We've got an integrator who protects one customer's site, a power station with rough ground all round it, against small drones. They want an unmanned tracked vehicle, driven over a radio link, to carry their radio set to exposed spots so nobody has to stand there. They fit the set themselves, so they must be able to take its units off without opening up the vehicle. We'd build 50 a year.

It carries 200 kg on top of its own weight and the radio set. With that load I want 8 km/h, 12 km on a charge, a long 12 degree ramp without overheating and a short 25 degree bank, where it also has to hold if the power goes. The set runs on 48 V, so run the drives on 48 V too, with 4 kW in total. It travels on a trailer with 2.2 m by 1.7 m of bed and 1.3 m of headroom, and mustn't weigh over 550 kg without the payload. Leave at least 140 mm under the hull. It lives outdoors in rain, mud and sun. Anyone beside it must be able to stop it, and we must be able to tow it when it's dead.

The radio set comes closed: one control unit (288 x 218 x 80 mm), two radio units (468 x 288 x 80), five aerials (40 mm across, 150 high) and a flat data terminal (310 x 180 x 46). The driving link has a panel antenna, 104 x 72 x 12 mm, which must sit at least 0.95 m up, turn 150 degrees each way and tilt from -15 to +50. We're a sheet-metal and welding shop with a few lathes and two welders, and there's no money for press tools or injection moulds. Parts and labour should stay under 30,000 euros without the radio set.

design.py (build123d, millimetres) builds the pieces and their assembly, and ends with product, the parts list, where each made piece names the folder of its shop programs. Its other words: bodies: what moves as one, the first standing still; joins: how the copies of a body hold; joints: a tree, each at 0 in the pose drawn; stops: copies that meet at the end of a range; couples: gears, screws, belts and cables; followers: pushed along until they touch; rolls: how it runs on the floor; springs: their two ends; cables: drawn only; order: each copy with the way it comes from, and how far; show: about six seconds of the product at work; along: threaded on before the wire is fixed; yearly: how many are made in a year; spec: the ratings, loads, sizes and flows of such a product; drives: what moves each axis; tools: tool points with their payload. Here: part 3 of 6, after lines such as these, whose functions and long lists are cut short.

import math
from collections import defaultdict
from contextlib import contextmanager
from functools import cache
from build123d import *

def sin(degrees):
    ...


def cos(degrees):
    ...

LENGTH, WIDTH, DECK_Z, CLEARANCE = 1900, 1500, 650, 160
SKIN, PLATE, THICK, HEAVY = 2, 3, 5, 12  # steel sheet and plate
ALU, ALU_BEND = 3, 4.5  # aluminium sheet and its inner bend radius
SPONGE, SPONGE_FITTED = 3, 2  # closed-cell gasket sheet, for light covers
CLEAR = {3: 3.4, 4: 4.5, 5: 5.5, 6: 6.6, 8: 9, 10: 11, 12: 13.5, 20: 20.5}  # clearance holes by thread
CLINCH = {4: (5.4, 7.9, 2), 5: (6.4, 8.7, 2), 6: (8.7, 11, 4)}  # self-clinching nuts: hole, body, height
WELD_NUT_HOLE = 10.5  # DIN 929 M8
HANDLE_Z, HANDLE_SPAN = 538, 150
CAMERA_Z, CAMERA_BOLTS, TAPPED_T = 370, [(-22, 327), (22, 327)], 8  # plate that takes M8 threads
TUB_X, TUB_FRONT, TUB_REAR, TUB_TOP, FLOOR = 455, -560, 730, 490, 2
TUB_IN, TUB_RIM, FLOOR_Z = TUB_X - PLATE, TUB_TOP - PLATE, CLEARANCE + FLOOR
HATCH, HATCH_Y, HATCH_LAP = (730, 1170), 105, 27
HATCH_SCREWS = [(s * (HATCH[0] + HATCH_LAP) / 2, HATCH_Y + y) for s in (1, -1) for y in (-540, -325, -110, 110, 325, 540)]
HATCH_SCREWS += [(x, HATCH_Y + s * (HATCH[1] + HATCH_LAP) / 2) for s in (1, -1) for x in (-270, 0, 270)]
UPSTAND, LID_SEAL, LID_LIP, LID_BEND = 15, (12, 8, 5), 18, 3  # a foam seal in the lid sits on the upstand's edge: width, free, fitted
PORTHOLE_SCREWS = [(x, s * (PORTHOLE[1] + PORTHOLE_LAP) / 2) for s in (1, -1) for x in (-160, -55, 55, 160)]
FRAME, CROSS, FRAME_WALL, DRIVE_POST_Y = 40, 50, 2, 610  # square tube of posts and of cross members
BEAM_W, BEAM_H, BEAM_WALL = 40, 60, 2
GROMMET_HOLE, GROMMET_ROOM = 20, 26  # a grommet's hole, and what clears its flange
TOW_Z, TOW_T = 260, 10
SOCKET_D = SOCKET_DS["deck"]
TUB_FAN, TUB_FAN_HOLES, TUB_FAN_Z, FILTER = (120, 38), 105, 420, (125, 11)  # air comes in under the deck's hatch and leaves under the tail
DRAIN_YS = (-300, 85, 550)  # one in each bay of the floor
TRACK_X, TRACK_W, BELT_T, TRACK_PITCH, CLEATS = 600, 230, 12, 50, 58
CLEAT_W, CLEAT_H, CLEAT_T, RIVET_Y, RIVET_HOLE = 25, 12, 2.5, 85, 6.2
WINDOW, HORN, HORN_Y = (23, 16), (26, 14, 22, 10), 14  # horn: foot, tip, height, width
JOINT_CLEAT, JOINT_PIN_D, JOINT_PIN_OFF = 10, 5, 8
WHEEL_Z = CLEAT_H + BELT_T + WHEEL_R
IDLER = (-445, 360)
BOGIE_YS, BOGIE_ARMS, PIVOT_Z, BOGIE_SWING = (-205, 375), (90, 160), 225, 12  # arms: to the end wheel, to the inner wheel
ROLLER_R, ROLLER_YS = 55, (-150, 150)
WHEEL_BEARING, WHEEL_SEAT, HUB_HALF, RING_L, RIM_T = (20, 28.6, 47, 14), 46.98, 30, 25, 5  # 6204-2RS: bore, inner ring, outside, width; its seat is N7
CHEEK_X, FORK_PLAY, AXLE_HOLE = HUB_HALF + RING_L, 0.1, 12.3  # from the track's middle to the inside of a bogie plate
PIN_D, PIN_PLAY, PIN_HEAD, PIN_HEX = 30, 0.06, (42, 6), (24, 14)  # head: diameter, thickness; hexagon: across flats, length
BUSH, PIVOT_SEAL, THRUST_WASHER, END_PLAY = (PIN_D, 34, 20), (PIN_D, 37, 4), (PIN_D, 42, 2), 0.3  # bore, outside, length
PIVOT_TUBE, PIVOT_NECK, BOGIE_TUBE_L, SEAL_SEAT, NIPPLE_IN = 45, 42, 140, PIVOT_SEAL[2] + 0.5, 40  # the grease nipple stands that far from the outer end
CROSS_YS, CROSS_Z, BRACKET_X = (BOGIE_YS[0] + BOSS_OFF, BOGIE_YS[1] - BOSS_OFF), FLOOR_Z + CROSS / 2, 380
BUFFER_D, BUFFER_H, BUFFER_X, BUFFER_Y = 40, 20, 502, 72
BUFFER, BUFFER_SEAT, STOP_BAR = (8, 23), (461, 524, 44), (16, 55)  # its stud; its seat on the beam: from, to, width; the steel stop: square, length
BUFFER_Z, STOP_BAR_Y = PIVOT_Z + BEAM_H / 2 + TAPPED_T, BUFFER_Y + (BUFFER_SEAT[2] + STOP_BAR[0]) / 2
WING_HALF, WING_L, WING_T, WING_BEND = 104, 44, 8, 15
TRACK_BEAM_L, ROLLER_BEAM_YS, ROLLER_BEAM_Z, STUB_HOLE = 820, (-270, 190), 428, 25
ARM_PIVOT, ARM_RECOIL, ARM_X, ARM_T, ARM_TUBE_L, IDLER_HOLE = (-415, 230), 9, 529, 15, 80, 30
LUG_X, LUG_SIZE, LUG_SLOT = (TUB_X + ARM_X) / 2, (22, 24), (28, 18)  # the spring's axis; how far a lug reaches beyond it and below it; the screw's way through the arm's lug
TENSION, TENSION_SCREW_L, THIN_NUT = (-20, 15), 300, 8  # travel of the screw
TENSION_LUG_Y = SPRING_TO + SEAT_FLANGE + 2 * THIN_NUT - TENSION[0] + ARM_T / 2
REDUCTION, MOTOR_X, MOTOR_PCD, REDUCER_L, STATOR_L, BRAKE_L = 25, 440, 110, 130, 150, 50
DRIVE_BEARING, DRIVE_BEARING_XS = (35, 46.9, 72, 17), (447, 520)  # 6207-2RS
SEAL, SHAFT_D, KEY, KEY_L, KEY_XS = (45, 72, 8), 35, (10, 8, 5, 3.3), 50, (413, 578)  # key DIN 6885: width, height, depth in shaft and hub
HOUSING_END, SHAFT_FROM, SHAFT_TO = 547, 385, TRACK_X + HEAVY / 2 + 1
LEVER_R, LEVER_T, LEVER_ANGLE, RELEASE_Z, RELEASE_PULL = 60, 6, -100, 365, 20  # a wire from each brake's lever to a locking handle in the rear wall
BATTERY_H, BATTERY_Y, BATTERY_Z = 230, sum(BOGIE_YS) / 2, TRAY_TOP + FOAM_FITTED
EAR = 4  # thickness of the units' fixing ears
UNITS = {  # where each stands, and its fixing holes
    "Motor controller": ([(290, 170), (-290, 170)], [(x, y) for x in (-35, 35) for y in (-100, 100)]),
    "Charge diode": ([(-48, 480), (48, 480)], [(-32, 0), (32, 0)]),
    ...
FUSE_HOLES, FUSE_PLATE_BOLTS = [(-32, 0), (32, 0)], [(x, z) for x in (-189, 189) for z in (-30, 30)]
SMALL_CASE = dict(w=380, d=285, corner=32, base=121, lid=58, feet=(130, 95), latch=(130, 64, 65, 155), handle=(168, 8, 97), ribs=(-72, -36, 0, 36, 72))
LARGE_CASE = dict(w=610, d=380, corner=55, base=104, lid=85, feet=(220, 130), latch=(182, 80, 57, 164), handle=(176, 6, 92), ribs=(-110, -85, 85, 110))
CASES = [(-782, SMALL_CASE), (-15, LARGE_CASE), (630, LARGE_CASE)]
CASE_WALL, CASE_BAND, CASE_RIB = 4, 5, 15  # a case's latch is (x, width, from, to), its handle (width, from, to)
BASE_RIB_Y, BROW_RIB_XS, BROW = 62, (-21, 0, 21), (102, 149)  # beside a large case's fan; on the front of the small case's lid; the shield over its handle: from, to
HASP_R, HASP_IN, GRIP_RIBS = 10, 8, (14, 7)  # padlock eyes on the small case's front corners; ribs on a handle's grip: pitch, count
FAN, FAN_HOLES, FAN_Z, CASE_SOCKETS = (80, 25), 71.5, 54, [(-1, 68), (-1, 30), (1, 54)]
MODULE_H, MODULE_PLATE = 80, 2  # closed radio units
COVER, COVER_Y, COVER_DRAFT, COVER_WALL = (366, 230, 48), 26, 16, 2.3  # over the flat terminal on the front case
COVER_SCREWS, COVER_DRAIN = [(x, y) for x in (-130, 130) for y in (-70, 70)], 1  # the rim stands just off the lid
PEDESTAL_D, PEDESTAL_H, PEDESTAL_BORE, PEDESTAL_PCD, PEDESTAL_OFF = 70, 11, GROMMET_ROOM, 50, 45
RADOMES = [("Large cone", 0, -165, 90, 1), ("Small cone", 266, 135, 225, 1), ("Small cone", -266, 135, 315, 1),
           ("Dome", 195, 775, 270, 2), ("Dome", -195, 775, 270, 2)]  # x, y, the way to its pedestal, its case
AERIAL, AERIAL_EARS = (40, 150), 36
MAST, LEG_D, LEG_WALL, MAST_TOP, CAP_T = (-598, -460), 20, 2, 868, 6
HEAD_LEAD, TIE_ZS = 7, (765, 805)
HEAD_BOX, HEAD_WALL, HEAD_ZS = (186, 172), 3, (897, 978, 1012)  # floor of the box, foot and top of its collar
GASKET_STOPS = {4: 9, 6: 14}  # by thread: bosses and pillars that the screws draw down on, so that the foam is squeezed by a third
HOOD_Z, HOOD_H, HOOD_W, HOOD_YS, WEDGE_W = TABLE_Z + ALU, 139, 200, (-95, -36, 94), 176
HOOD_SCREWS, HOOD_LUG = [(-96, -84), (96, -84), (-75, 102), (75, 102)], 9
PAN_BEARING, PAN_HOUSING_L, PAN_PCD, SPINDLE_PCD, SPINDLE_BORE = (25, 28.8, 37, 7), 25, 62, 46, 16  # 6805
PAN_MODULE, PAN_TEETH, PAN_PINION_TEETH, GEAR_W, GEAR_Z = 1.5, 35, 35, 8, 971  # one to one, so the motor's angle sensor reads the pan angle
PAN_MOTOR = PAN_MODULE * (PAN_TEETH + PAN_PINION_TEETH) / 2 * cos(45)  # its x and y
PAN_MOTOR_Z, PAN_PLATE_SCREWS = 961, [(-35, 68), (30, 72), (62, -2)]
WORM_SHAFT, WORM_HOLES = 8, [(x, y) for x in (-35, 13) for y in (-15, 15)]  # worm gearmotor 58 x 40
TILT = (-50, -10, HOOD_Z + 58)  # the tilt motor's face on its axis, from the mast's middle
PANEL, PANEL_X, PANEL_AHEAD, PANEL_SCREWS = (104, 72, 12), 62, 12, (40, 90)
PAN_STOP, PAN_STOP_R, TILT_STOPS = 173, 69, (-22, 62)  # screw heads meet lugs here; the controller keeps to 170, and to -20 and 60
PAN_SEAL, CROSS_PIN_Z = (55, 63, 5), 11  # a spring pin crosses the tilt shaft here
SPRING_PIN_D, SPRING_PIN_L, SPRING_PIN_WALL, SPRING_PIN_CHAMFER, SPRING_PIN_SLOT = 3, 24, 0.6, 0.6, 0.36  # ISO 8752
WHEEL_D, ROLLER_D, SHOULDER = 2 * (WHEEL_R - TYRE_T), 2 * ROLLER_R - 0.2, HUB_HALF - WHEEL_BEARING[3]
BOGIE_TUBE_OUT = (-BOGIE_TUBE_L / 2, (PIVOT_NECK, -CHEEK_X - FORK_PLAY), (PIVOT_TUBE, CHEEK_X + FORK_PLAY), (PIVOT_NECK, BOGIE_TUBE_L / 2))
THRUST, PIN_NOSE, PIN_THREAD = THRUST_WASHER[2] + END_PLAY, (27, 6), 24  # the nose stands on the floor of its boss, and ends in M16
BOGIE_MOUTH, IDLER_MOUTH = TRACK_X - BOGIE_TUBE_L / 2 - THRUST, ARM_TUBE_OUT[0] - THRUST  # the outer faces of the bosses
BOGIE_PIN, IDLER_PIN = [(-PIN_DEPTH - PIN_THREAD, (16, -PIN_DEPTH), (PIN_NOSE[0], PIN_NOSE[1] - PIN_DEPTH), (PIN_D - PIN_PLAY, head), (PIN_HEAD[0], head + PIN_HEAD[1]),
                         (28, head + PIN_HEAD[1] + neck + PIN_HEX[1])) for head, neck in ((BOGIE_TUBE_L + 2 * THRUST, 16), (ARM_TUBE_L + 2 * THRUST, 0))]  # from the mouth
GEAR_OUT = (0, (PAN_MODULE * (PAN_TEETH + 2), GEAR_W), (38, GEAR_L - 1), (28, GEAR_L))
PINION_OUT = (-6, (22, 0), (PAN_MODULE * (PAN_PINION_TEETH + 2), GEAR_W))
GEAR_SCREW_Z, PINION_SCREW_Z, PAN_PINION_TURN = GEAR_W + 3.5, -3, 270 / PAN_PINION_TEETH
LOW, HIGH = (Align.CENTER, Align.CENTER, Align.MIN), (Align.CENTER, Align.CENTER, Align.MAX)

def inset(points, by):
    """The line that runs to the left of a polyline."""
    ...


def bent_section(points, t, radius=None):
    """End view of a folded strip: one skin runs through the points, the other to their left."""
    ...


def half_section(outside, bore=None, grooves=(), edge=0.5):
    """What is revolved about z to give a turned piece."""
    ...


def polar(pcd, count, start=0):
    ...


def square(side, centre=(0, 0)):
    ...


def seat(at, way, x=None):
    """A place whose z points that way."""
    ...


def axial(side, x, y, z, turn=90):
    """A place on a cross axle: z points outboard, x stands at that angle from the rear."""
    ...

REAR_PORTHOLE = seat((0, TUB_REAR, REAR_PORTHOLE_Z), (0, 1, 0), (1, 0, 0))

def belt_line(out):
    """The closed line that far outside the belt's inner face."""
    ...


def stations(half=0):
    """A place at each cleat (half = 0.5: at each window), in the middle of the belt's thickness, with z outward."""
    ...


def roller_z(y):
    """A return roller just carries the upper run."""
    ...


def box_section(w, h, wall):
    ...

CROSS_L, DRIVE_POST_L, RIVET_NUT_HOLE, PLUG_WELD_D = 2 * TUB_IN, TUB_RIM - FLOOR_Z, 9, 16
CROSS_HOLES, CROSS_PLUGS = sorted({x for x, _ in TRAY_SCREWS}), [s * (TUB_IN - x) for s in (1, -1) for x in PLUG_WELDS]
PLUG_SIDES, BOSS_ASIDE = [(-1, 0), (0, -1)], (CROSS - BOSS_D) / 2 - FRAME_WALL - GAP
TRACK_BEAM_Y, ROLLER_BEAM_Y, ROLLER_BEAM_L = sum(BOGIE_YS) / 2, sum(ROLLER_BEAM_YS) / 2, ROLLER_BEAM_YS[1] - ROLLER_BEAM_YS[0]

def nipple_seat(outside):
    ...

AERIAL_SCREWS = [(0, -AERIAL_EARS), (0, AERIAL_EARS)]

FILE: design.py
def tooth_gap(teeth):
    """The room between two involute teeth of 20 degrees, about +x."""
    pitch = PAN_MODULE * teeth / 2
    base, root, tip = pitch * cos(20), pitch - 1.25 * PAN_MODULE, pitch + 1.2 * PAN_MODULE
    involute = lambda r: math.tan(math.acos(min(base / r, 1))) - math.acos(min(base / r, 1))
    half = lambda r: (math.pi * PAN_MODULE / 2 + 0.1) / (2 * pitch) + involute(r) - involute(pitch)
    flank = [(r * math.cos(half(r)), r * math.sin(half(r))) for r in (root, pitch - 0.4, tip)]
    other = [(x, -y) for x, y in flank]
    with BuildSketch() as gap:
        with BuildLine():
            ThreePointArc(*flank)
            ThreePointArc(*other)
            Line(flank[0], other[0])
            Line(flank[-1], other[-1])
        make_face()
    return gap.sketch


def spur_gear(steps, teeth, bore, screw_z):
    gap = tooth_gap(teeth)
    with BuildPart() as gear:
        revolve(half_section(steps, (steps[0], (bore, steps[-1][1])), edge=0.3), Axis.Z)
        with BuildSketch():
            with PolarLocations(0, teeth, 180 / teeth):
                add(gap)
        extrude(amount=GEAR_W, mode=Mode.SUBTRACT)
        with Locations(seat((0, 0, screw_z), (1, 0, 0))):
            Cylinder(2, 25, align=LOW, mode=Mode.SUBTRACT)
    return gear.part


def make_pan_gear():
    return spur_gear(GEAR_OUT, PAN_TEETH, PAN_BEARING[0], GEAR_SCREW_Z)


def make_pan_pinion():
    return spur_gear(PINION_OUT, PAN_PINION_TEETH, WORM_SHAFT, PINION_SCREW_Z)


def make_pan_motor_plate():
    with BuildPart() as plate:
        with BuildSketch() as outline:
            Polygon((-43, 14), (52, 14), (52, -10), (70, -10), (70, 44), (42, 78), (-43, 78), align=None)
            fillet(outline.vertices(), 4)
            with Locations(*PAN_PLATE_SCREWS, *[(PAN_MOTOR + x, PAN_MOTOR + y) for x, y in WORM_HOLES]):
                Circle(CLEAR[4] / 2, mode=Mode.SUBTRACT)
            with Locations((PAN_MOTOR, PAN_MOTOR)):
                Circle(6.6, mode=Mode.SUBTRACT)
        extrude(amount=ALU)
    return plate.part


def make_turntable():
    with BuildPart() as table:
        with BuildSketch():
            with Locations((0, (HOOD_YS[0] + HOOD_YS[2]) / 2)):
                RectangleRounded(HOOD_W, HOOD_YS[2] - HOOD_YS[0], 12)
            with Locations(*HOOD_SCREWS):
                Circle(HOOD_LUG + 1)
                Circle(CLINCH[4][0] / 2, mode=Mode.SUBTRACT)
            with Locations((0, PAN_STOP_R)):
                Circle(CLINCH[4][0] / 2, mode=Mode.SUBTRACT)
            Circle(GROMMET_ROOM / 2, mode=Mode.SUBTRACT)
            with Locations(*polar(SPINDLE_PCD, 4, 45)):
                Circle(CLEAR[4] / 2, mode=Mode.SUBTRACT)
        extrude(amount=ALU)
    return table.part


def make_tilt_bracket():
    x, y, z = TILT[0], TILT[1], TILT[2] - HOOD_Z
    with BuildPart() as bracket:
        extrude(Plane.XZ.offset(-y - 43) * bent_section([(x, z + 23), (x, 0), (26, 0)], ALU, ALU_BEND), 64)
        with BuildSketch():
            Circle(GROMMET_HOLE / 2)
            with Locations(*polar(SPINDLE_PCD, 4, 45)):
                Circle(CLEAR[4] / 2)
        extrude(amount=ALU, mode=Mode.SUBTRACT)
        with BuildSketch(Plane.YZ.offset(x)):
            with Locations((y, z)):
                Circle(6.6)
            with Locations(*[(y - u, z + v) for u, v in WORM_HOLES]):
                Circle(CLEAR[4] / 2)
        extrude(amount=ALU, mode=Mode.SUBTRACT)
    return bracket.part


def make_tilt_cradle():
    """Pinned to the tilt motor's shaft (along z, flat toward +x); it carries the panel ahead, and its sector meets two of the motor's screws."""
    screw = Vector(WORM_HOLES[-1])
    reach = screw.get_angle(Vector(1, 0)) + math.degrees(math.asin(CAP_HEAD[4][0] / 2 / screw.length))
    ends = reach + TILT_STOPS[1], 360 - reach + TILT_STOPS[0]
    with BuildPart() as cradle:
        with BuildSketch(Plane.XY.offset(ALU + 0.5)):
            with BuildLine():
                rim = CenterArc((0, 0), screw.length + 4, ends[0], ends[1] - ends[0])
                Polyline(rim @ 1, (0, 0), rim @ 0)
            make_face()
        extrude(amount=5)
        rod(2 * PANEL_AHEAD, ALU + 0.5, 19)
        with Locations((PANEL_AHEAD - 2.5, 0, 9)):
            Box(5, 30, PANEL_SCREWS[1], align=LOW)
        with Locations((4, 0, 18)):
            Box(8, 4, 16, align=LOW)
        with BuildSketch():
            Circle(4.1)
            with Locations((3.1, 0)):
                Rectangle(4, 10, align=(Align.MIN, Align.CENTER), mode=Mode.SUBTRACT)
        extrude(amount=16, mode=Mode.SUBTRACT)
        with Locations(seat((0, 0, CROSS_PIN_Z), (0, 1, 0))):
            Hole(SPRING_PIN_D / 2)
        with Locations(*[seat((PANEL_AHEAD, 0, z), (1, 0, 0)) for z in PANEL_SCREWS]):
            Hole(CLEAR[4] / 2, 5)
    return cradle.part


def hood_form(wall):
    """The hood's body, that far inside its outer face: a rounded box behind a narrower wedge."""
    (toe, brow, back), high = HOOD_YS, HOOD_H - wall
    with BuildPart() as form:
        with BuildSketch(Plane.YZ) as side:
            Polygon((brow + wall, -wall), (back - wall, -wall), (back - wall, high), (brow + wall, high), align=None)
            fillet(side.vertices().group_by(Axis.Y)[-1].sort_by(Axis.X)[-1], 22 - wall)
        extrude(amount=HOOD_W / 2 - wall, both=True)
        fillet([e for s in (0, -1) for e in form.faces().sort_by(Axis.X)[s].edges() if e.center().Z > 1], 8 - wall)
        slope = inset([(brow - 2, HOOD_H - 1), (toe, 0)], wall)
        with BuildSketch(Plane.YZ):
            Polygon((slope[0][0], high - 1), (slope[1][0], 0), (slope[1][0], -wall), (0, -wall), (0, high - 1), align=None)
        extrude(amount=WEDGE_W / 2 - wall, both=True)
    return form.part


def make_hood():
    outer, inner = hood_form(0.001), hood_form(HEAD_WALL)
    with BuildPart() as hood:
        add(outer)
        with Locations(*HOOD_SCREWS):
            Cylinder(HOOD_LUG + 1, 9, align=LOW)
        add(inner, mode=Mode.SUBTRACT)
        split(bisect_by=Plane.XY.offset(SPONGE_FITTED))
        with Locations(*HOOD_SCREWS):
            rod(GASKET_STOPS[4], 0, SPONGE_FITTED)
            Hole(CLEAR[4] / 2)
    return hood.part


def make_hood_gasket():
    toe, brow, back = HOOD_YS
    with BuildPart() as gasket:
        with BuildSketch():
            for grow, mode in ((0, Mode.ADD), (-8, Mode.SUBTRACT)):
                for wide, front, corner in ((HOOD_W, brow, 8), (WEDGE_W, toe, 2)):
                    with Locations((0, (front + back) / 2)):
                        RectangleRounded(wide + 2 * grow, back - front + 2 * grow, corner, mode=mode)
            with Locations(*HOOD_SCREWS):
                Circle(HOOD_LUG + 1)
                Circle(GASKET_STOPS[4] / 2 + 0.3, mode=Mode.SUBTRACT)
        extrude(amount=SPONGE)
    return gasket.part


# ---------------------------------------------------------------- Standard parts

HEXAGON = {6: (10, 4), 8: (13, 5.3), 10: (16, 6.4), 12: (18, 7.5), 16: (24, 10), 20: (30, 12.5)}  # across flats, head height
LOCK_NUT = {6: (5.2, 7), 8: (6.8, 9.2), 10: (8.4, 11.4), 12: (10.8, 14.4), 20: (18, 24)}  # height of hexagon, in all
WASHER = {6: (6.4, 12, 1.6), 8: (8.4, 16, 1.6), 10: (10.5, 20, 2), 16: (17, 30, 3)}
LARGE_WASHER, BONDED_SEAL = {6: (6.4, 18, 1.6), 8: (8.4, 24, 2)}, {6: (6.7, 11, 1)}
CAP_HEAD = {3: (5.5, 2.5), 4: (7, 3), 5: (8.5, 4), 6: (10, 5), 8: (13, 6), 10: (16, 8)}  # diameter, key
BUTTON_HEAD = {4: (7.6, 2.2, 2.5), 5: (9.5, 2.75, 3), 6: (10.5, 3.3, 4), 8: (14, 4.4, 5)}  # diameter, height, key
RIVET_GRIP, GLAND_H = BELT_T + CLEAT_T + LARGE_WASHER[6][2], 25


def hexagon(flats, high, z=0, mode=Mode.ADD):
    with BuildSketch(Plane.XY.offset(z), mode=Mode.PRIVATE) as outline:
        RegularPolygon(flats / 2, 6, major_radius=False)
    extrude(outline.sketch, high, mode=mode)


def rod(d, start, end, mode=Mode.ADD):
    with Locations((0, 0, start)):
        Cylinder(d / 2, end - start, align=LOW, mode=mode)


def make_bolt(d, length):
    with BuildPart() as bolt:
        hexagon(*HEXAGON[d])
        rod(d, -length, 0)
    return bolt.part


def make_cap_screw(d, length):
    with BuildPart() as screw:
        rod(CAP_HEAD[d][0], 0, d)
        rod(d, -length, 0)
        hexagon(CAP_HEAD[d][1], d / 2, d / 2, Mode.SUBTRACT)
    return screw.part


def make_button_screw(d, length):
    head, high, key = BUTTON_HEAD[d]
    with BuildPart() as screw:
        rod(head, 0, high)
        fillet(screw.edges().sort_by(Axis.Z)[-1], 0.85 * high)
        rod(d, -length, 0)
        hexagon(key, high / 2, high / 2, Mode.SUBTRACT)
    return screw.part


def make_countersunk_screw(d, length):
    with BuildPart() as screw:
        Cone(d / 2, 1.12 * d, 0.62 * d, align=HIGH)
        rod(d, -length, 0)
        hexagon(BUTTON_HEAD[d][2], -0.4 * d, 0, Mode.SUBTRACT)
    return screw.part


def make_set_screw(d, length):
    with BuildPart() as screw:
        rod(d, -length, 0)
        chamfer(screw.edges().sort_by(Axis.Z)[0], d / 8)
        hexagon(d / 2, -d / 2, 0, Mode.SUBTRACT)
    return screw.part


def make_fan_screw():
    with BuildPart() as screw:
        rod(9.1, 0, 3.5)
        fillet(screw.edges().sort_by(Axis.Z)[-1], 1.8)
        rod(4.8, -13, 0)
    return screw.part


def nut(d, flats, high, collar=None):
    """A hexagon nut; collar is the (diameter, from, to) of a round part."""
    with BuildPart() as part:
        hexagon(flats, high)
        if collar:
            rod(*collar)
        Hole(d / 2)
    return part.part


def make_lock_nut(d):
    return nut(d, HEXAGON[d][0], LOCK_NUT[d][0], (0.92 * HEXAGON[d][0], *LOCK_NUT[d]))


def make_thin_nut():
    return nut(16, 24, THIN_NUT)


def make_weld_nut():
    return nut(8, 14, 6.5, (WELD_NUT_HOLE, -1.2, 0))


def make_socket_nut(d):
    return nut(d, d + 3, 3.5)


def sleeve(bore, *steps, pocket=None):
    """Round steps of (diameter, from, to) about one bore."""
    with BuildPart() as part:
        for row in steps:
            rod(*row)
        if pocket:
            rod(*pocket, Mode.SUBTRACT)
        if bore:
            Hole(bore / 2)
    return part.part


def make_washer(d, sizes=WASHER):
    return sleeve(sizes[d][0], (sizes[d][1], 0, sizes[d][2]))


def make_clinch_nut(d):
    return sleeve(d, (CLINCH[d][1], 0, CLINCH[d][2]), (CLINCH[d][0], -0.9, 0))


def make_insert(d, length):
    return sleeve(d, (d + 1, -length, 0))


def make_rivet_nut():
    return sleeve(6, (13, 0, 1.5), (RIVET_NUT_HOLE, -14, 0), pocket=(7.2, -7.5, 1.5))


def make_rivet():
    with BuildPart() as rivet:
        with BuildSketch(Plane.XZ):
            with BuildLine():
                RadiusArc((0, 3.6), (5.25, 0), 5.63)
                Polyline((5.25, 0), (3, 0), (3, -RIVET_GRIP), (5.25, -RIVET_GRIP))
                RadiusArc((5.25, -RIVET_GRIP), (0, -RIVET_GRIP - 3.6), 5.63)
                Line((0, -RIVET_GRIP - 3.6), (0, 3.6))
            make_face()
        revolve(axis=Axis.Z)
    return rivet.part


def make_gland():
    with BuildPart() as gland:
        hexagon(19, 3.5)
        add(sleeve(None, (16, -8, GLAND_H), (21, 5.5, GLAND_H - 3)))
        Hole(4.1)
    return gland.part


def make_inner_ring(bearing):
    return sleeve(bearing[0], (bearing[1], 0, bearing[3]))


def make_outer_ring(bearing):
    with BuildPart() as part:
        add(sleeve(bearing[1] + 0.1, (bearing[2], 0, bearing[3])))
        for z in (0, bearing[3] - 0.5):  # the seals lie a little deep
            rod(0.7 * bearing[2] + 0.3 * bearing[1], z, z + 0.5, Mode.SUBTRACT)
    return part.part


def make_bush():
    bore, outside, length = BUSH
    return sleeve(bore + 0.02, (outside, -length, 0))


def make_thrust_washer():
    bore, outside, t = THRUST_WASHER
    return sleeve(bore + 0.2, (outside, 0, t))


def make_pivot_seal():
    """Its lip points outward, on +z, so fresh grease drives dirt out."""
    r, outer, w = (PIN_D - PIN_PLAY) / 2, PIVOT_SEAL[1] / 2, PIVOT_SEAL[2]
    with BuildPart() as seal:
        with BuildSketch(Plane.XZ):
            Polygon((outer, 0), (outer, w), (outer - 1.2, w), (outer - 1.2, 1.2), (r + 0.9, w - 0.4), (r, w - 0.4), (r, w - 1.4), (r + 1.3, 0), align=None)
        revolve(axis=Axis.Z)
    return seal.part


def make_grease_nipple():
    with BuildPart() as nipple:
        hexagon(7, 3)
        add(sleeve(None, (6, -5, 0), (4.5, 3, 6)))
        with Locations((0, 0, 7.5)):
            Sphere(3.25)
        split(bisect_by=Plane.XY.offset(10), keep=Keep.BOTTOM)
        Hole(1)
    return nipple.part


def make_o_ring(bore, cord):
    with BuildPart() as o_ring:
        Torus((bore + cord) / 2, cord / 2)
    return o_ring.part


def make_key():
    with BuildPart() as key:
        with BuildSketch():
            SlotOverall(KEY_L, KEY[0])
        extrude(amount=KEY[1])
    return key.part


def make_circlip(groove, t):
    r = groove / 2
    with BuildPart() as clip:
        with BuildSketch():
            with Locations((0, 0.05 * r)):
                Circle(1.2 * r)
            with Locations((0, -1.09 * r)):
                RectangleRounded(r, 0.42 * r, 1)
            Circle(r, mode=Mode.SUBTRACT)
            Rectangle(0.35 * r, 2 * r, align=(Align.CENTER, Align.MAX), mode=Mode.SUBTRACT)
        extrude(amount=t)
    return clip.part


def make_spring_pin():
    with BuildPart() as pin:
        with Locations((0, 0, -SPRING_PIN_L / 2)):
            Cylinder(SPRING_PIN_D / 2, SPRING_PIN_L)
            chamfer(pin.edges().filter_by(GeomType.CIRCLE), SPRING_PIN_CHAMFER, 0.5 * SPRING_PIN_WALL)
            Cylinder(SPRING_PIN_D / 2 - SPRING_PIN_WALL, SPRING_PIN_L, mode=Mode.SUBTRACT)
        with Locations((0, -SPRING_PIN_D / 2, -SPRING_PIN_L / 2)):
            Box(SPRING_PIN_SLOT, SPRING_PIN_D, SPRING_PIN_L, mode=Mode.SUBTRACT)
    return pin.part


def make_shaft_seal():
    r, outer, w = SEAL[0] / 2, SEAL[1] / 2, SEAL[2]
    with BuildPart() as seal:
        with BuildSketch(Plane.XZ):
            Polygon((outer, 0), (outer, w), (outer - 3, w), (outer - 3, 2), (r + 2.5, 2), (r + 2.5, w - 0.5), (r + 1.5, w - 0.5), (r, 5), (r + 1.4, 2),
                    (r, 0.7), (r, 0), align=None)
        revolve(axis=Axis.Z)
    return seal.part

def make_pan_seal():
    r, outer, w = PAN_SEAL[0] / 2, PAN_SEAL[1] / 2, PAN_SEAL[2]
    with BuildPart() as seal:
        with BuildSketch(Plane.XZ):
            Polygon((outer, 0), (outer, w), (outer - 1.5, w), (outer - 1.5, 1.2), (r + 1, w - 0.5), (r, w - 0.5), (r, w - 1.5), (r + 1.5, 0), align=None)
        revolve(axis=Axis.Z)
    return seal.part


def make_mount(d, high, thread, stud, tapped):
    return sleeve(None, (d, 0, high), (thread, -stud, 0), pocket=(thread, high - tapped, high))


def make_stop_buffer():
    return sleeve(None, (BUFFER_D, 0, BUFFER_H), (BUFFER[0], -BUFFER[1], 0))


def make_snap_plug(hole, panel, deep, open_bore):
    """Six barbed fingers under a flat head; with its bore open it is a cable bush."""
    r = hole / 2 - 0.05
    with BuildPart() as plug:
        with BuildSketch(Plane.XZ):
            Polygon((0, 1.5), (0, 0), (r - 1.3, 0), (r - 1.3, -deep), (r - 0.5, -deep), (r + 0.5, -panel - 0.6), (r, -panel), (r, 0), (r + 2.5, 0), (r + 2.5, 1.2), align=None)
        revolve(axis=Axis.Z)
        with Locations((0, 0, -0.8)):
            with PolarLocations(r, 6):
                Box(6, 2.3, deep, align=HIGH, mode=Mode.SUBTRACT)
        if open_bore:
            Hole(r - 2)
    return plug.part


def make_rib_grommet():
    with BuildPart() as grommet:
        for z in (0, -SKIN - 2):
            rod(GROMMET_HOLE + 5, z, z + 2)
        fillet(grommet.edges().filter_by(GeomType.CIRCLE), 0.8)
        rod(GROMMET_HOLE, -SKIN, 0)
        Hole(GROMMET_HOLE / 2 - 2.5)
    return grommet.part


def make_drain_valve():
    """Water lifts its flap from inside and presses it shut from outside; the flap is drawn shut."""
    return sleeve(None, (GROMMET_HOLE + 8, 0, 2), (GROMMET_HOLE, -FLOOR, 0), (GROMMET_HOLE + 3, -FLOOR - 1, -FLOOR), pocket=(GROMMET_HOLE - 5, -FLOOR - 1, 1))


def make_cable_tie():
    """Round a mast leg at the origin and the lead beside it on -y."""
    leg, lead_r = LEG_D / 2, HEAD_LEAD / 2
    lean = math.degrees(math.asin((leg - lead_r) / (leg + lead_r)))
    with BuildPart() as tie:
        with BuildSketch():
            for grow, mode in ((1.2, Mode.ADD), (0, Mode.SUBTRACT)):
                rounds = [(0, leg + grow), (-leg - lead_r, lead_r + grow)]
                for y, radius in rounds:
                    with Locations((0, y)):
                        Circle(radius, mode=mode)
                Polygon(*[(s * radius * cos(lean), y - radius * sin(lean)) for s in (-1, 1) for y, radius in rounds[::-s]], align=None, mode=mode)
            with Locations((0, leg + 3)):
                Rectangle(6, 5)
        extrude(amount=3.6)
    return tie.part


def make_tube_plug(w, h, wall):
    with BuildPart() as plug:
        with BuildSketch():
            RectangleRounded(w, h, 2 * wall)
        extrude(amount=3)
        extrude(box_section(w - 2 * wall, h - 2 * wall, wall / 2), -12)
    return plug.part


def make_bow_handle():
    half, out, w = HANDLE_SPAN / 2 + 14, 58, 24
    with BuildPart() as handle:
        with BuildSketch(Plane.XZ) as outline:
            Rectangle(2 * half, out, align=(Align.CENTER, Align.MIN))
            Rectangle(2 * half - 56, out - 20, align=(Align.CENTER, Align.MIN), mode=Mode.SUBTRACT)
            fillet([v for v in outline.vertices() if v.Y > 1], 16)
        extrude(amount=w / 2, both=True)
        fillet([e for s in (0, -1) for e in handle.faces().sort_by(Axis.Y)[s].edges() if e.center().Z > 1], 5)
        with GridLocations(HANDLE_SPAN, 0, 2, 1):
            rod(8, 0, 16, Mode.SUBTRACT)
    return handle.part


# ---------------------------------------------------------------- Bought parts of the tracks and drives

def make_track_belt():
    """Its steel clips and the knuckles of its hinge lie flush, and are drawn in one with the rubber."""
    foot, tip, high, wide = HORN
    with BuildPart() as horn:
        with BuildSketch(Plane.XZ):
            Polygon((-foot / 2, -BELT_T / 2 + 2), (-tip / 2, -BELT_T / 2 - high), (tip / 2, -BELT_T / 2 - high), (foot / 2, -BELT_T / 2 + 2), align=None)
        extrude(amount=wide / 2, both=True)
    with BuildPart() as belt:
        extrude(Face(belt_line(BELT_T), [belt_line(0)]), TRACK_W / 2, both=True)
        with Locations(*[at * Pos(0, s * HORN_Y) for at in stations() for s in (1, -1)]):
            add(horn.part)
        with Locations(*stations(0.5)):
            Box(*WINDOW, 2 * BELT_T, mode=Mode.SUBTRACT)
        with Locations(*[at * Pos(0, s * RIVET_Y) for at in stations() for s in (1, -1)]):
            Cylinder(RIVET_HOLE / 2, 2 * BELT_T, mode=Mode.SUBTRACT)
        with Locations(belt_joint()):
            Hole(JOINT_PIN_D / 2)
    return belt.part


def belt_joint():
    """The hinge's axis, in the upper run."""
    return Pos((stations()[JOINT_CLEAT] * Pos(JOINT_PIN_OFF, 0)).position)


def make_track_pin():
    return sleeve(None, (JOINT_PIN_D, -TRACK_W / 2, TRACK_W / 2))


# The gearmotor's face lies on z = 0 and its leads leave toward +x
REDUCER_D, MOTOR_BOX, MOTOR_TAP = 130, 63, 18
MOTOR_LEADS = [(-178, -10), (-205, 12), (-300, 0)]  # along and across: phases, sensors, brake
MOTOR_END = -REDUCER_L - STATOR_L - BRAKE_L


def make_reducer():
    with BuildPart() as reducer:
        rod(REDUCER_D, -REDUCER_L, 0)
        rod(DRIVE_BEARING[2] - 0.04, 0, 4)  # pilot
        rod(56, 0, 4, Mode.SUBTRACT)
        rod(50.1, -65, 0, Mode.SUBTRACT)
        rod(100.1, -105, -65, Mode.SUBTRACT)
        rod(19.1, -REDUCER_L, -105, Mode.SUBTRACT)
        with Locations(*polar(MOTOR_PCD, 4, 45)):
            rod(8, -MOTOR_TAP, 0, Mode.SUBTRACT)
    return reducer.part


def make_reducer_output():
    deep = SHAFT_FROM - MOTOR_X - 2
    with BuildPart() as output:
        rod(100, -104.9, -65.1)  # planet carrier
        rod(50, -65.1, 0)
        rod(SHAFT_D, deep, 0, Mode.SUBTRACT)
        Box(SHAFT_D / 2 + KEY[3], KEY[0], -deep, align=(Align.MIN, Align.CENTER, Align.MAX), mode=Mode.SUBTRACT)
        rod(19.1, -104.9, -80, Mode.SUBTRACT)
    return output.part


def make_stator():
    back = -REDUCER_L - STATOR_L
    with BuildPart() as stator:
        with BuildSketch(Plane.XY.offset(back)):
            Circle(54)
            with PolarLocations(56, 24):
                Rectangle(12, 4)
        extrude(amount=STATOR_L)
        with Locations((40, 0, -190)):
            Box(MOTOR_BOX - 40, 50, 70, align=(Align.MIN, Align.CENTER, Align.CENTER))
        rod(61, back + 12, -REDUCER_L - 12, Mode.SUBTRACT)
        rod(19.1, back, -REDUCER_L, Mode.SUBTRACT)
    return stator.part


def make_rotor():
    back = -REDUCER_L - STATOR_L
    return sleeve(None, (19, back - 30, -80.1), (60, back + 12.1, -REDUCER_L - 12.1))


def make_brake():
    with BuildPart() as brake:
        rod(100, MOTOR_END, MOTOR_END + BRAKE_L)
        rod(19.1, MOTOR_END + 19, MOTOR_END + BRAKE_L, Mode.SUBTRACT)
        rod(30.1, MOTOR_END, MOTOR_END + 15, Mode.SUBTRACT)
    return brake.part


def make_brake_lever():
    """Turns a ball ramp that lifts the brake's armature; the brake's springs turn it back."""
    with BuildPart() as lever:
        with BuildSketch(Plane.XY.offset(MOTOR_END - 0.1)):
            Circle(20)
            SlotCenterPoint((LEVER_R / 2, 0), (LEVER_R, 0), 14)
        extrude(amount=-LEVER_T)
        rod(30, MOTOR_END - 0.1, MOTOR_END + 14.9)
    return lever.part


RELEASE_TAIL, RELEASE_SWITCH, RELEASE_SWITCH_IN = 50, (28, 36, 24), 14


def make_release_guide():
    with BuildPart() as guide:
        hexagon(22, 6)
        rod(16, -RELEASE_TAIL, 0)
        Hole(4.05)
    return guide.part


def make_release_switch():
    """Screws onto the guide's tail; the handle's rod opens it in the first 2 mm of its pull."""
    with BuildPart() as block:
        with Locations((0, 0, -RELEASE_SWITCH_IN)):
            Box(*RELEASE_SWITCH, align=HIGH)
        Hole(8)
    return block.part


def make_release_handle():
    with BuildPart() as handle:
        rod(8, 5 - RELEASE_TAIL, 22)
        rod(14, 6.1, 22)
        with Locations((0, 0, 28)):
            Cylinder(8, 60, rotation=(0, 90, 0))
    return handle.part


def make_worm_gearmotor():
    with BuildPart() as motor:
        with BuildSketch():
            with Locations((-11, 0)):
                RectangleRounded(58, 40, 3)
        extrude(amount=-33)
        rod(13, 0, 1)
        with Locations(seat((0, 0, -16.5), (-1, 0, 0))):
            rod(31.5, 40, 98)
        rod(26, -41, -33)  # absolute angle sensor on the output shaft
        rod(8.1, -30.1, 1, Mode.SUBTRACT)
        with Locations(*WORM_HOLES):
            rod(4, -6, 0, Mode.SUBTRACT)
    return motor.part


def make_worm_shaft():
    with BuildPart() as shaft:
        rod(8, -30, 15)
        with Locations((7, 0, 9)):
            Box(8, 8, 12, mode=Mode.SUBTRACT)
        with Locations(seat((0, 0, CROSS_PIN_Z), (0, 1, 0))):
            Hole(SPRING_PIN_D / 2)
    return shaft.part


# ---------------------------------------------------------------- Bought electric units

POST_H, POST_IN = 14, (48, 30)  # terminal posts; how far a battery's stand from its side and its end
CONTROLLER, SMALL_UNIT, FUSE_H, CONTACTOR = (76, 180, 52), (70, 116, 44), 30, (58, 62)
CONTROLLER_POSTS, FUSE_POSTS, CONTACTOR_POSTS = (18, 60), 18, 14
SOCKET_OUT, SOCKET_IN, PLUG_L, SWITCH_DEPTH, ISOLATOR_POSTS = 10, 14, 48, 45, 16


def posts(spots, z):
    with Locations(*spots):
        rod(12, z, z + POST_H)


def ears(holes, size):
    """The foot of a unit, with its fixing holes."""
    with BuildSketch(mode=Mode.PRIVATE) as foot:
        RectangleRounded(*size, 5)
        with Locations(*holes):
            Circle(CLEAR[5] / 2, mode=Mode.SUBTRACT)
    extrude(foot.sketch, EAR)


def battery_posts(size):
    return [(s * (size[0] / 2 - POST_IN[0]), size[1] / 2 - POST_IN[1]) for s in (-1, 1)]


def make_battery(size):
    with BuildPart() as battery:
        Box(*size, BATTERY_H, align=LOW)
        fillet(battery.edges().filter_by(Axis.Z) + battery.edges().group_by(Axis.Z)[-1], 6)
        posts(battery_posts(size), BATTERY_H)
    return battery.part


def make_motor_controller():
    w, length, high = CONTROLLER
    with BuildPart() as unit:
        Box(w, length, high, align=LOW)
        with Locations((0, -30, high)):
            with GridLocations(10, 0, 7, 1):
                Box(6, 120, 16, mode=Mode.SUBTRACT)
        ears(UNITS["Motor controller"][1], (88, 220))
        posts([(s * CONTROLLER_POSTS[0], CONTROLLER_POSTS[1]) for s in (1, -1)], high)
    return unit.part


def make_fuse_holder():
    with BuildPart() as unit:
        Box(52, 32, FUSE_H, align=LOW)
        ears(FUSE_HOLES, (78, 32))
        posts([(-FUSE_POSTS, 0), (FUSE_POSTS, 0)], FUSE_H)
        with Locations((0, 0, FUSE_H)):
            Box(2 * FUSE_POSTS, 16, 6, align=LOW)
    return unit.part


def make_charge_diode():
    with BuildPart() as unit:
        Box(52, 26, FUSE_H, align=LOW)
        ears(UNITS["Charge diode"][1], (78, 26))
        posts([(-FUSE_POSTS, 0), (FUSE_POSTS, 0)], FUSE_H)
    return unit.part


def make_contactor():
    with BuildPart() as unit:
        rod(CONTACTOR[0], 0, CONTACTOR[1])
        ears(UNITS["Contactor"][1], (98, 26))
        posts([(-CONTACTOR_POSTS, 0), (CONTACTOR_POSTS, 0)], CONTACTOR[1])
    return unit.part


def make_small_unit():
    with BuildPart() as unit:
        Box(*SMALL_UNIT, align=LOW)
        fillet(unit.edges().filter_by(Axis.Y).group_by(Axis.Z)[-1], 5)
        ears(UNITS["Converter"][1], (SMALL_UNIT[0], 156))
    return unit.part


def make_socket(d):
    return sleeve(None, (d + 5, 0, 2), (d, -SOCKET_IN, SOCKET_OUT), pocket=(d - 5, 3, SOCKET_OUT))


def make_plug(d):
    return sleeve(None, (d + 4, 2.5, 16), (d - 1, 16, PLUG_L - 8), (0.7 * d, PLUG_L - 8, PLUG_L), pocket=(d, 2.5, SOCKET_OUT + 1))


def make_socket_cap(d):
    return sleeve(None, (d + 4, 2.5, SOCKET_OUT + 3), pocket=(d, 2.5, SOCKET_OUT + 1))


def make_switch_bezel():
    return sleeve(14.1, (29.5, 0, 11), (22, -14, 0))


def make_contact_block(size):
    """Screws onto a bezel from behind the panel, whose back lies at z = 0."""
    with BuildPart() as block:
        rod(29, -13, 0)
        with Locations((0, 0, -13)):
            Box(*size, SWITCH_DEPTH - 13, align=HIGH)
        rod(22, -13, 0, Mode.SUBTRACT)
        rod(14.1, -24, 0, Mode.SUBTRACT)
    return block.part


def make_stop_head():
    with BuildPart() as head:
        rod(40, 24, 39)
        fillet(head.edges().sort_by(Axis.Z)[-1], 7)
        rod(29, 16, 24)
        rod(14, -18, 16)
    return head.part


def make_switch_knob(blade):
    with BuildPart() as knob:
        rod(14, -18, 11.1)
        rod(19, 11.1, 14)
        with Locations((0, 0, 14)):
            Box(*blade, align=LOW)
    return knob.part


# ---------------------------------------------------------------- Bought units on the shell

def make_camera():
    """With its lamp ring; z points ahead and x up."""
    with BuildPart() as camera:
        rod(56, PLATE, 18)
        fillet(camera.edges().sort_by(Axis.Z)[-1], 6)
        rod(34, 15, 18, Mode.SUBTRACT)
        rod(16, 15, 17)
    return camera.part


def make_camera_foot():
    with BuildPart() as foot:
        with BuildSketch():
            Circle(27)
            with Locations((CAMERA_BOLTS[0][1] - CAMERA_Z + 9, 0)):
                RectangleRounded(40, 66, 10)
            with Locations(*[(z - CAMERA_Z, x) for x, z in CAMERA_BOLTS]):
                Circle(CLEAR[8] / 2, mode=Mode.SUBTRACT)
        extrude(amount=PLATE)
    return foot.part


def case_outline(case, grow=0):
    with BuildSketch(mode=Mode.PRIVATE) as outline:
        Rectangle(case["w"] + 2 * grow, case["d"] + 2 * grow)
        chamfer(outline.vertices(), case["corner"] + grow * (2 - math.sqrt(2)))
        fillet(outline.vertices(), (40 if case is SMALL_CASE else 20) + grow)
    return outline.sketch


def case_shell(case, start, end, seam):
    """One half of a case between two heights, open at the seam, with its band and the ribs beside the latches."""
    closed, way, (x, wide, low, high) = start + end - seam, math.copysign(1, start + end - 2 * seam), case["latch"]
    span = (max(start, low - 45), min(end, high + 8))
    with BuildPart() as hollow:
        extrude(Pos(0, 0, seam) * case_outline(case, -CASE_WALL), closed - seam - way * CASE_WALL)
        fillet(hollow.faces().sort_by(Axis.Z)[-1 if way > 0 else 0].edges(), 14 - CASE_WALL)
    with BuildPart() as shell:
        extrude(Pos(0, 0, start) * case_outline(case), end - start)
        fillet(shell.faces().sort_by(Axis.Z)[-1 if way > 0 else 0].edges(), 14)
        extrude(Pos(0, 0, seam) * case_outline(case, CASE_BAND), 7 * way)
        with Locations(*[(s * x + e * (wide / 2 + 3), f * (case["d"] / 2 - 3), span[0]) for s in (1, -1) for e in (1, -1) for f in (1, -1)]):
            Box(5, 2 * CASE_RIB + 6, span[1] - span[0], align=LOW)
        if case is SMALL_CASE:
            with BuildSketch(Plane.XY.offset(seam)):
                with Locations(*[(s * (case["w"] / 2 - HASP_IN), HASP_IN - case["d"] / 2) for s in (1, -1)]):
                    Circle(HASP_R)
                    Circle(3.5, mode=Mode.SUBTRACT)
            extrude(amount=6 * way)
            with Locations((0, -case["d"] / 2, max(start, BROW[0]))):
                Box(case["handle"][0], 2 * CASE_RIB - 6, min(end, BROW[1]) - max(start, BROW[0]), align=LOW)
        add(hollow.part, mode=Mode.SUBTRACT)
    return shell.part


def shoulder_rib(drop, wide):
    """Runs up a lid's wall, which faces +x, and over its shoulder to the top at z = 0."""
    proud = CASE_BAND - 1.5
    with BuildPart() as rib:
        with BuildSketch(Plane.XZ):
            Polygon((-1, -drop), (proud, -drop), (proud, -9), (-6, 0), (-13, 0), (-13, -1.5), (-5, -6), (-1, -14), align=None)
        extrude(amount=wide / 2, both=True)
    return rib.part


def case_feet(case):
    return [(s * case["feet"][0], e * case["feet"][1]) for s in (1, -1) for e in (1, -1)]


def end_seat(case, y=0, z=FAN_Z):
    return seat((case["w"] / 2, y, z), (1, 0, 0), (0, 1, 0))


def socket_seats(case):
    return [end_seat(case, s * (case["d"] / 2 - case["corner"] - 34), z) for s, z in CASE_SOCKETS]


def make_case_base(case):
    with BuildPart() as base:
        add(case_shell(case, 0, case["base"], case["base"]))
        if case is LARGE_CASE:
            with Locations(*[(s * case["w"] / 2, e * BASE_RIB_Y, 14) for s in (1, -1) for e in (1, -1)]):
                Box(2 * CASE_BAND - 3, 7, case["base"] - 18, align=LOW)
        with Locations(*case_feet(case)):
            Hole(CLEAR[6] / 2)
        with Locations(end_seat(case)):
            Hole(FAN[0] / 2 - 3, CASE_WALL)
            with Locations(*square(FAN_HOLES)):
                Hole(2.6, CASE_WALL)
        with Locations(*socket_seats(case)):
            Hole(SOCKET_D / 2 + 0.15, CASE_WALL)
        with Locations(*[(-case["w"] / 2, 0, FAN_Z + z) for z in range(-24, 25, 12)]):  # air inlet
            Box(3 * CASE_WALL, 160, 5, mode=Mode.SUBTRACT)
        with GridLocations(case["w"] - 50, 0, 2, 1):  # drains
            Hole(2, CASE_WALL)
    return base.part


def pedestal_places(k):
    """On the lid of that case, whose underside's middle is the origin."""
    top = LARGE_CASE["base"] + LARGE_CASE["lid"]
    return [Pos(x, y - CASES[k][0], top) * Rot(0, 0, way) * Pos(PEDESTAL_OFF, 0) for _, x, y, way, case in RADOMES if case == k]


def make_case_lid(k):
    case = CASES[k][1]
    seam, top = case["base"], case["base"] + case["lid"]
    end_rib, brow_rib = shoulder_rib(case["lid"] - 6, 7), shoulder_rib(case["lid"] - 22, 6)
    with BuildPart() as lid:
        add(case_shell(case, seam, top, seam))
        with Locations(*[Rot(0, 0, turn) * Pos(case["w"] / 2, y, top) for turn in (0, 180) for y in case["ribs"]]):
            add(end_rib)
        for at in pedestal_places(k):
            with Locations(at):
                Hole(GROMMET_ROOM / 2, 2 * CASE_WALL)
                with Locations(*polar(PEDESTAL_PCD, 3)):
                    Hole(CLEAR[6] / 2, 2 * CASE_WALL)
        if case is SMALL_CASE:
            with Locations(*[Pos(x, -case["d"] / 2, top) * Rot(0, 0, -90) for x in BROW_RIB_XS]):
                add(brow_rib)
            with Locations((0, COVER_Y, top)):
                Hole(5, 2 * CASE_WALL)
                with Locations(*COVER_SCREWS):
                    Hole(CLEAR[5] / 2, 2 * CASE_WALL)
    return lid.part


def make_case_latch(case):
    _, wide, low, high = case["latch"]
    with BuildPart() as latch:
        with Locations((0, -CASE_BAND, low)):
            Box(wide + 1, CASE_RIB - CASE_BAND + 2, high - low, align=(Align.CENTER, Align.MAX, Align.MIN))
        fillet(latch.edges().filter_by(Axis.X).group_by(Axis.Y)[0], 5)
        with Locations((0, -CASE_RIB - 2, (low + high) / 2 + 8)):
            if case is SMALL_CASE:
                Box(wide - 30, 3, high - low - 40, mode=Mode.SUBTRACT)
            else:
                with GridLocations(20, 0, 3, 1):
                    Box(12, 5, high - low - 40, mode=Mode.SUBTRACT)
    return latch.part


def make_case_handle(case):
    wide, low, high = case["handle"]
    with BuildPart() as handle:
        with BuildSketch(Plane.XZ) as outline:
            with Locations((0, low)):
                Rectangle(wide, high - low, align=(Align.CENTER, Align.MIN))
            fillet(outline.vertices().group_by(Axis.Y)[0], 34)
            with Locations((0, (low + high) / 2 + 6)):
                RectangleRounded(wide - 36, high - low - 40, 16, mode=Mode.SUBTRACT)
        extrude(amount=CASE_RIB + 3)
        fillet(handle.faces().sort_by(Axis.Y)[0].edges(), 4)
        with Locations((0, -CASE_RIB - 3, low + 13)):
            with GridLocations(GRIP_RIBS[0], 0, GRIP_RIBS[1], 1):
                Box(6, 3, 14, mode=Mode.SUBTRACT)
        if case is SMALL_CASE:  # the knob of its vent
            with Locations(seat((0, -CASE_RIB - 3, high - 7), (0, -1, 0))):
                rod(5, 0, 2)
    return handle.part


def make_fan(size, holes):
    wide, deep = size
    with BuildPart() as fan:
        with BuildSketch():
            RectangleRounded(wide, wide, 4)
            Circle(wide / 2 - 2, mode=Mode.SUBTRACT)
            with Locations(*square(holes)):
                Circle(2, mode=Mode.SUBTRACT)
            Circle(0.2 * wide)
            with PolarLocations(0.325 * wide, 7):
                Rectangle(0.325 * wide + 2, 0.11 * wide, rotation=20)
        extrude(amount=-deep)
    return fan.part


def make_fan_filter():
    """A louvred guard; its mat and the cover that snaps over it are drawn in one with it."""
    wide, deep = FILTER
    with BuildPart() as guard:
        with BuildSketch():
            RectangleRounded(wide, wide, 5)
        extrude(amount=deep)
        rod(TUB_FAN[0] - 6, 0, deep - 3, Mode.SUBTRACT)
        with GridLocations(0, 10, 1, 9):
            Box(wide - 20, 7.5, 2 * deep, mode=Mode.SUBTRACT)
        with Locations(*[(x, y, deep) for x, y in square(TUB_FAN_HOLES)]):
            CounterBoreHole(2.6, 5.5, deep - 2)
    return guard.part


def make_fan_guard():
    with BuildPart() as guard:
        with BuildSketch():
            for r in (39, 33, 27, 21, 15, 9):
                Circle(r)
                Circle(r - 1.8, mode=Mode.SUBTRACT)
            for turn in (45, -45):
                Rectangle(FAN_HOLES * math.sqrt(2), 3, rotation=turn)
            with Locations(*square(FAN_HOLES)):
                Circle(4.5)
                Circle(2.6, mode=Mode.SUBTRACT)
        extrude(amount=1.8)
    return guard.part


def module_size(case):
    return 2 * case["feet"][0] - 40, 2 * case["feet"][1] - 40


def make_radio_unit(case):
    w, d = module_size(case)
    with BuildPart() as unit:
        with BuildSketch():
            RectangleRounded(w + 68, d + 68, 10)
            with Locations(*case_feet(case)):
                Circle(CLEAR[6] / 2, mode=Mode.SUBTRACT)
        extrude(amount=MODULE_PLATE)
        Box(w, d, MODULE_H, align=LOW)
        with Locations(*[(0, s * d / 2, z) for s in (1, -1) for z in range(12, MODULE_H - 5, 10)]):  # cooling fins
            Box(w, 40, 6, mode=Mode.SUBTRACT)
    return unit.part


TERMINAL = (310, 180, COVER[2] - COVER_WALL)


def make_flat_terminal():
    with BuildPart() as terminal:
        with BuildSketch():
            RectangleRounded(*TERMINAL[:2], 15)
        extrude(amount=TERMINAL[2])
        with Locations(*COVER_SCREWS):
            rod(5, 0, 10, Mode.SUBTRACT)
            rod(5, TERMINAL[2] - 10, TERMINAL[2], Mode.SUBTRACT)
    return terminal.part


def make_aerial():
    with BuildPart() as aerial:
        rod(AERIAL[0], 0, AERIAL[1])
        fillet(aerial.edges().sort_by(Axis.Z)[-1], 12)
        with BuildSketch():
            SlotCenterToCenter(2 * AERIAL_EARS, 20, rotation=90)
            with Locations(*AERIAL_SCREWS):
                Circle(CLEAR[5] / 2, mode=Mode.SUBTRACT)
        extrude(amount=EAR)
    return aerial.part


def make_link_panel():
    """Its back lies on z = 0, with x across the vehicle."""
    with BuildPart() as panel:
        with BuildSketch():
            RectangleRounded(*PANEL[:2], 8)
        extrude(amount=PANEL[2])
        with Locations(*[(z - PANEL_X, 0) for z in PANEL_SCREWS]):
            rod(4, 0, 7, Mode.SUBTRACT)
    return panel.part


# ---------------------------------------------------------------- Where each copy goes, in the order of assembly

PLACES, BODIES = defaultdict(list), defaultdict(list, hull=[])
JOINS, JOINTS, STOPS, COUPLES, FOLLOWERS, SPRINGS, DRIVES, ORDER = [[] for _ in range(8)]
BENCHES = [ORDER]
SIDES = {"left": 1, "right": -1}
UP, DOWN, AHEAD, ASTERN, ACROSS = Vector(0, 0, 1), Vector(0, 0, -1), Vector(0, -1, 0), Vector(0, 1, 0), Vector(1, 0, 0)
OVER, OUT_OF_TUB = Rot(180, 0, 0), UP * 400


def numbers(vector):
    return [round(v, 4) for v in vector]


def way_of(place):
    return Plane(place).z_dir


def up(place, z):
    return place * Pos(0, 0, z)


def sided(place, side):
    """The same seat on the left or on the right."""
    at, way = place.position, way_of(place)
    return seat((side * at.X, at.Y, at.Z), (side * way.X, way.Y, way.Z))


def put(name, place, body="hull", **joins):
    """One copy at its place; each keyword is a kind of join and names the copies that it is made with."""
    PLACES[name].append(place)
    copy = f"{name}-{len(PLACES[name])}"
    BODIES[body].append(copy)
    JOINS.extend([copy, other, kind] for kind, others in joins.items() for other in ([others] if isinstance(others, str) else others))
    return copy


def step(copies, *moves):
    """One step of the order; the moves lead from its place outward."""
    BENCHES[-1].append({"put": list(copies), **({"path": [numbers(move) for move in moves]} if moves else {})})
    return copies


def fit(name, place, *moves, body="hull", **joins):
    return step([put(name, place, body, **joins)], *moves)[0]


def drive_in(name, seats, travel=40, body="hull", by_way=(), **joins):
    """Screws, nuts and washers come along their own axes, and by that way where they are shut in."""
    ways = defaultdict(list)
    copies = [put(name, at, body, **joins) for at in seats]
    for copy, at in zip(copies, seats):
        ways[tuple(numbers(way_of(at)))].append(copy)
    for way, together in ways.items():
        step(together, Vector(way) * travel, *by_way)
    return copies


@contextmanager
def built_aside(name, *moves):
    BENCHES.append([])
    yield
    steps = BENCHES.pop()
    BENCHES[-1].append({"group": name, "steps": steps})
    step([f"@{name}"], *moves)


def hinge(name, on, place, **more):
    JOINTS.append({"name": name, "type": "hinge", "on": on, "moves": name, "at": numbers(place.position), "axis": [1, 0, 0], **more})


def weld_tub():
    floor = fit("Tub floor", Pos())
    members = [fit("Cross member", Pos(0, y, CROSS_Z), UP * 400, weld=floor) for y in CROSS_YS]
    walls, posts_, plates, beams = {}, [], [], []
    for s in SIDES.values():
        walls[s] = fit("Tub wall", Pos(s * (TUB_X - PLATE / 2), 0), ACROSS * s * 50, weld=[floor, *members])
        if s > 0:  # the idlers' beam goes in between the two walls
            with built_aside("idler beam", ACROSS * -30, UP * 400):
                front_member = fit("Idler member", Pos(0, *ARM_PIVOT) * Pos(0, BOSS_ASIDE, BOSS_ASIDE))
                idler_bosses = drive_in("Pivot boss", [axial(e, IDLER_MOUTH, *ARM_PIVOT) for e in SIDES.values()], 160, weld=front_member)
    for (s, wall), idler_boss in zip(walls.items(), idler_bosses):
        out, beam_x, post_x, hand = ACROSS * s, s * (TUB_X + BEAM_W / 2), s * (TUB_IN - FRAME / 2), Rot(0, 0, 90 - 90 * s)
        JOINS.extend([wall, part, "weld"] for part in (front_member, idler_boss))
        bosses = drive_in("Pivot boss", [axial(s, BOGIE_MOUTH, y, PIVOT_Z) for y in BOGIE_YS], 160, weld=wall)
        track_beam = fit("Track beam", Pos(beam_x, TRACK_BEAM_Y, PIVOT_Z), out * 90, weld=[wall, *bosses])
        for y, boss, member, turn in zip(BOGIE_YS, bosses, members, (0, 180)):
            fit("Boss bracket", Pos(s * BRACKET_X, y, PIVOT_Z) * Rot(0, 0, turn), out * -20, UP * 400, weld=[boss, member])
        posts_ += [fit("Frame post", Pos(post_x, y, FLOOR_Z + CROSS), UP * 400, weld=[member, wall]) for y, member in zip(CROSS_YS, members)]
        posts_.append(fit("Drive post", Pos(post_x, DRIVE_POST_Y, FLOOR_Z), UP * 400, weld=[floor, wall]))
        plates.append(fit("Drive plate", Pos(s * (TUB_IN - TAPPED_T / 2), 0), UP * 250, weld=[wall, *posts_[-2:]]))
        drive_in("Buffer seat", [Pos(s * BUFFER_X, y + e * BUFFER_Y, BUFFER_Z - TAPPED_T) * hand for y in BOGIE_YS for e in (-1, 1)], weld=track_beam)
        stop_x, stop_z = s * (BUFFER_SEAT[0] + STOP_BAR[1] / 2), PIVOT_Z + (BEAM_H + STOP_BAR[0]) / 2
        drive_in("Bogie stop", [Pos(stop_x, y + e * STOP_BAR_Y, stop_z) for y in BOGIE_YS for e in (-1, 1)], weld=track_beam)
        roller_beam = fit("Roller beam", Pos(beam_x, ROLLER_BEAM_Y, ROLLER_BEAM_Z), out * 50, weld=wall)
        drive_in("Roller axle", [axial(s, 0, y, roller_z(y)) for y in ROLLER_YS], 60, weld=roller_beam)
        fit("Tension lug", Pos(s * LUG_X, TENSION_LUG_Y, IDLER[1]) * hand, out * 300, weld=[wall, roller_beam])
        fit("Tow eye", Pos(s * (TUB_X + TOW_T / 2), TUB_REAR, TOW_Z), out * 50, weld=wall)
        beams += [(track_beam, beam_x, TRACK_BEAM_Y, PIVOT_Z, TRACK_BEAM_L), (roller_beam, beam_x, ROLLER_BEAM_Y, ROLLER_BEAM_Z, ROLLER_BEAM_L)]
    with built_aside("tub top", UP * 50):
        top, middle = fit("Tub top", Pos(0, 0, TUB_RIM), weld=[floor, *walls.values(), *posts_, *plates]), Pos(0, HATCH_Y, TUB_TOP + UPSTAND / 2)
        sides = drive_in("Hatch side", [middle * Pos(s * (HATCH[0] + PLATE) / 2, 0) * Rot(0, 0, 90) for s in (1, -1)], weld=top)
        drive_in("Hatch end", [middle * Pos(0, e * (HATCH[1] + PLATE) / 2) for e in (1, -1)], weld=[top, *sides])
        drive_in("Lid post", [Pos(x, y, TUB_TOP) for x, y in HATCH_SCREWS], 20, weld=top)
    for part, x, y, z, length in beams:
        drive_in("Beam plug", [seat((x, y + e * length / 2, z), (0, e, 0), (1, 0, 0)) for e in (1, -1)], 20, press=part)
    for member, y in zip(members, CROSS_YS):
        drive_in("Rivet nut M6", [Pos(x, y, FLOOR_Z + CROSS) for x in CROSS_HOLES], 400, crimp=member)
    drive_in("Clinch nut M6", [REAR_PORTHOLE * Pos(*spot, -FLOOR) * OVER for spot in PORTHOLE_SCREWS], 60, by_way=[OUT_OF_TUB], press=floor)
    drive_in("Drain valve", [Pos(0, y, CLEARANCE) * OVER for y in DRAIN_YS], 20, snap=floor)


def build_wheel(name, on, middle, kind="Wheel", core="Wheel axle"):
    """A wheel with its tyres and bearings, on the bench; its core is an axle or a spacer."""
    out = way_of(middle)
    wheel = fit(kind, middle, body=name)
    tyres = drive_in("Tyre", [middle * turn for turn in (Rot(), OVER) if kind == "Wheel"], 60, name, overmould=wheel)
    for e, z in ((-1, -HUB_HALF), (1, SHOULDER)):
        step([put("Wheel bearing outer ring", up(middle, z), name, press=wheel), put("Wheel bearing inner ring", up(middle, z), on)], out * 60 * e)
        if e < 0:
            fit(core, middle, out * 120, body=on)
    hinge(name, on, middle)
    return (tyres or [wheel])[0]


def fit_stub_wheel(name, on, middle, kind):
    with built_aside(name, way_of(middle) * 150):
        tread = build_wheel(name, on, middle, kind, "Bearing spacer")
    drive_in("Distance ring", [up(middle, HUB_HALF)], 60, on)
    drive_in("Lock nut M20", [up(middle, CHEEK_X)], body=on)
    return tread


def fit_pivot(pin, at, outside, body, tube_):
    """Bushes, seals and nipple go into a tube at that place, and its pin goes through with a washer at each end."""
    inner, outer = up(at, outside[0]) * OVER, up(at, outside[-1][1])
    drive_in("Pivot bush", [up(end, -SEAL_SEAT) for end in (inner, outer)], 30, body, press=tube_)
    drive_in("Pivot seal", [up(end, -SEAL_SEAT) for end in (inner, outer)], 30, body, press=tube_)
    drive_in("Grease nipple", [at * nipple_seat(outside)], 20, body)
    drive_in("Thrust washer", [up(outer, END_PLAY / 2)])
    fit(pin, up(at, outside[0] - THRUST), way_of(at) * 260)
    drive_in("Thrust washer", [up(inner, END_PLAY / 2)], 110)


def fit_bogie(name, s, y, outward):
    """Its end wheel lies that way along y."""
    out, pivot, treads, cheek = ACROSS * s, axial(s, TRACK_X, y, PIVOT_Z, 90 + 45 * outward), {}, CHEEK_X + FORK_PLAY
    facing = lambda x: Pos(s * x, y, PIVOT_Z) * Rot(0, 0, 90 - 90 * outward)
    buffers = drive_in("Stop buffer", [Pos(s * BUFFER_X, y + e * BUFFER_Y, BUFFER_Z) for e in (-1, 1)], 30)
    with built_aside(name, out * 260):
        tube_ = fit("Bogie tube", pivot, body=name)
        wing = fit("Bogie wing plate" if s == outward else "Mirrored wing plate", facing(TRACK_X - cheek - WING_T), out * -40, body=name, weld=tube_)
        fit("Bogie plate", facing(TRACK_X + cheek + THICK / 2), out * 40, body=name, weld=tube_)
        fit_pivot("Bogie pin", pivot, BOGIE_TUBE_OUT, name, tube_)
        for end, e in (("front", -1), ("rear", 1)):
            wheel, middle = f"{name} {end} wheel", axial(s, TRACK_X, y + e * BOGIE_ARMS[e != outward], WHEEL_Z)
            with built_aside(wheel, DOWN * 220):
                treads[wheel] = build_wheel(wheel, name, middle)
                drive_in("Distance ring", [up(middle * turn, HUB_HALF) for turn in (Rot(), OVER)], body=name)
            drive_in("Bolt M12x30", [up(middle * OVER, cheek + WING_T), up(middle, cheek + THICK)], body=name)  # they draw the fork's play shut
    drive_in("Small mount", [axial(s, BOGIE_MOUTH + BOGIE_PIN[-1][1], y, PIVOT_Z)])  # a pushed skirt meets this before the track
    hinge(name, "hull", pivot, range=[-BOGIE_SWING, BOGIE_SWING], holds_by="load")  # the ground sets it
    STOPS.extend({"joint": name, "at": e * BOGIE_SWING, "between": [wing, buffer.replace("Stop buffer", "Bogie stop")]} for e, buffer in zip((1, -1), buffers))
    return treads
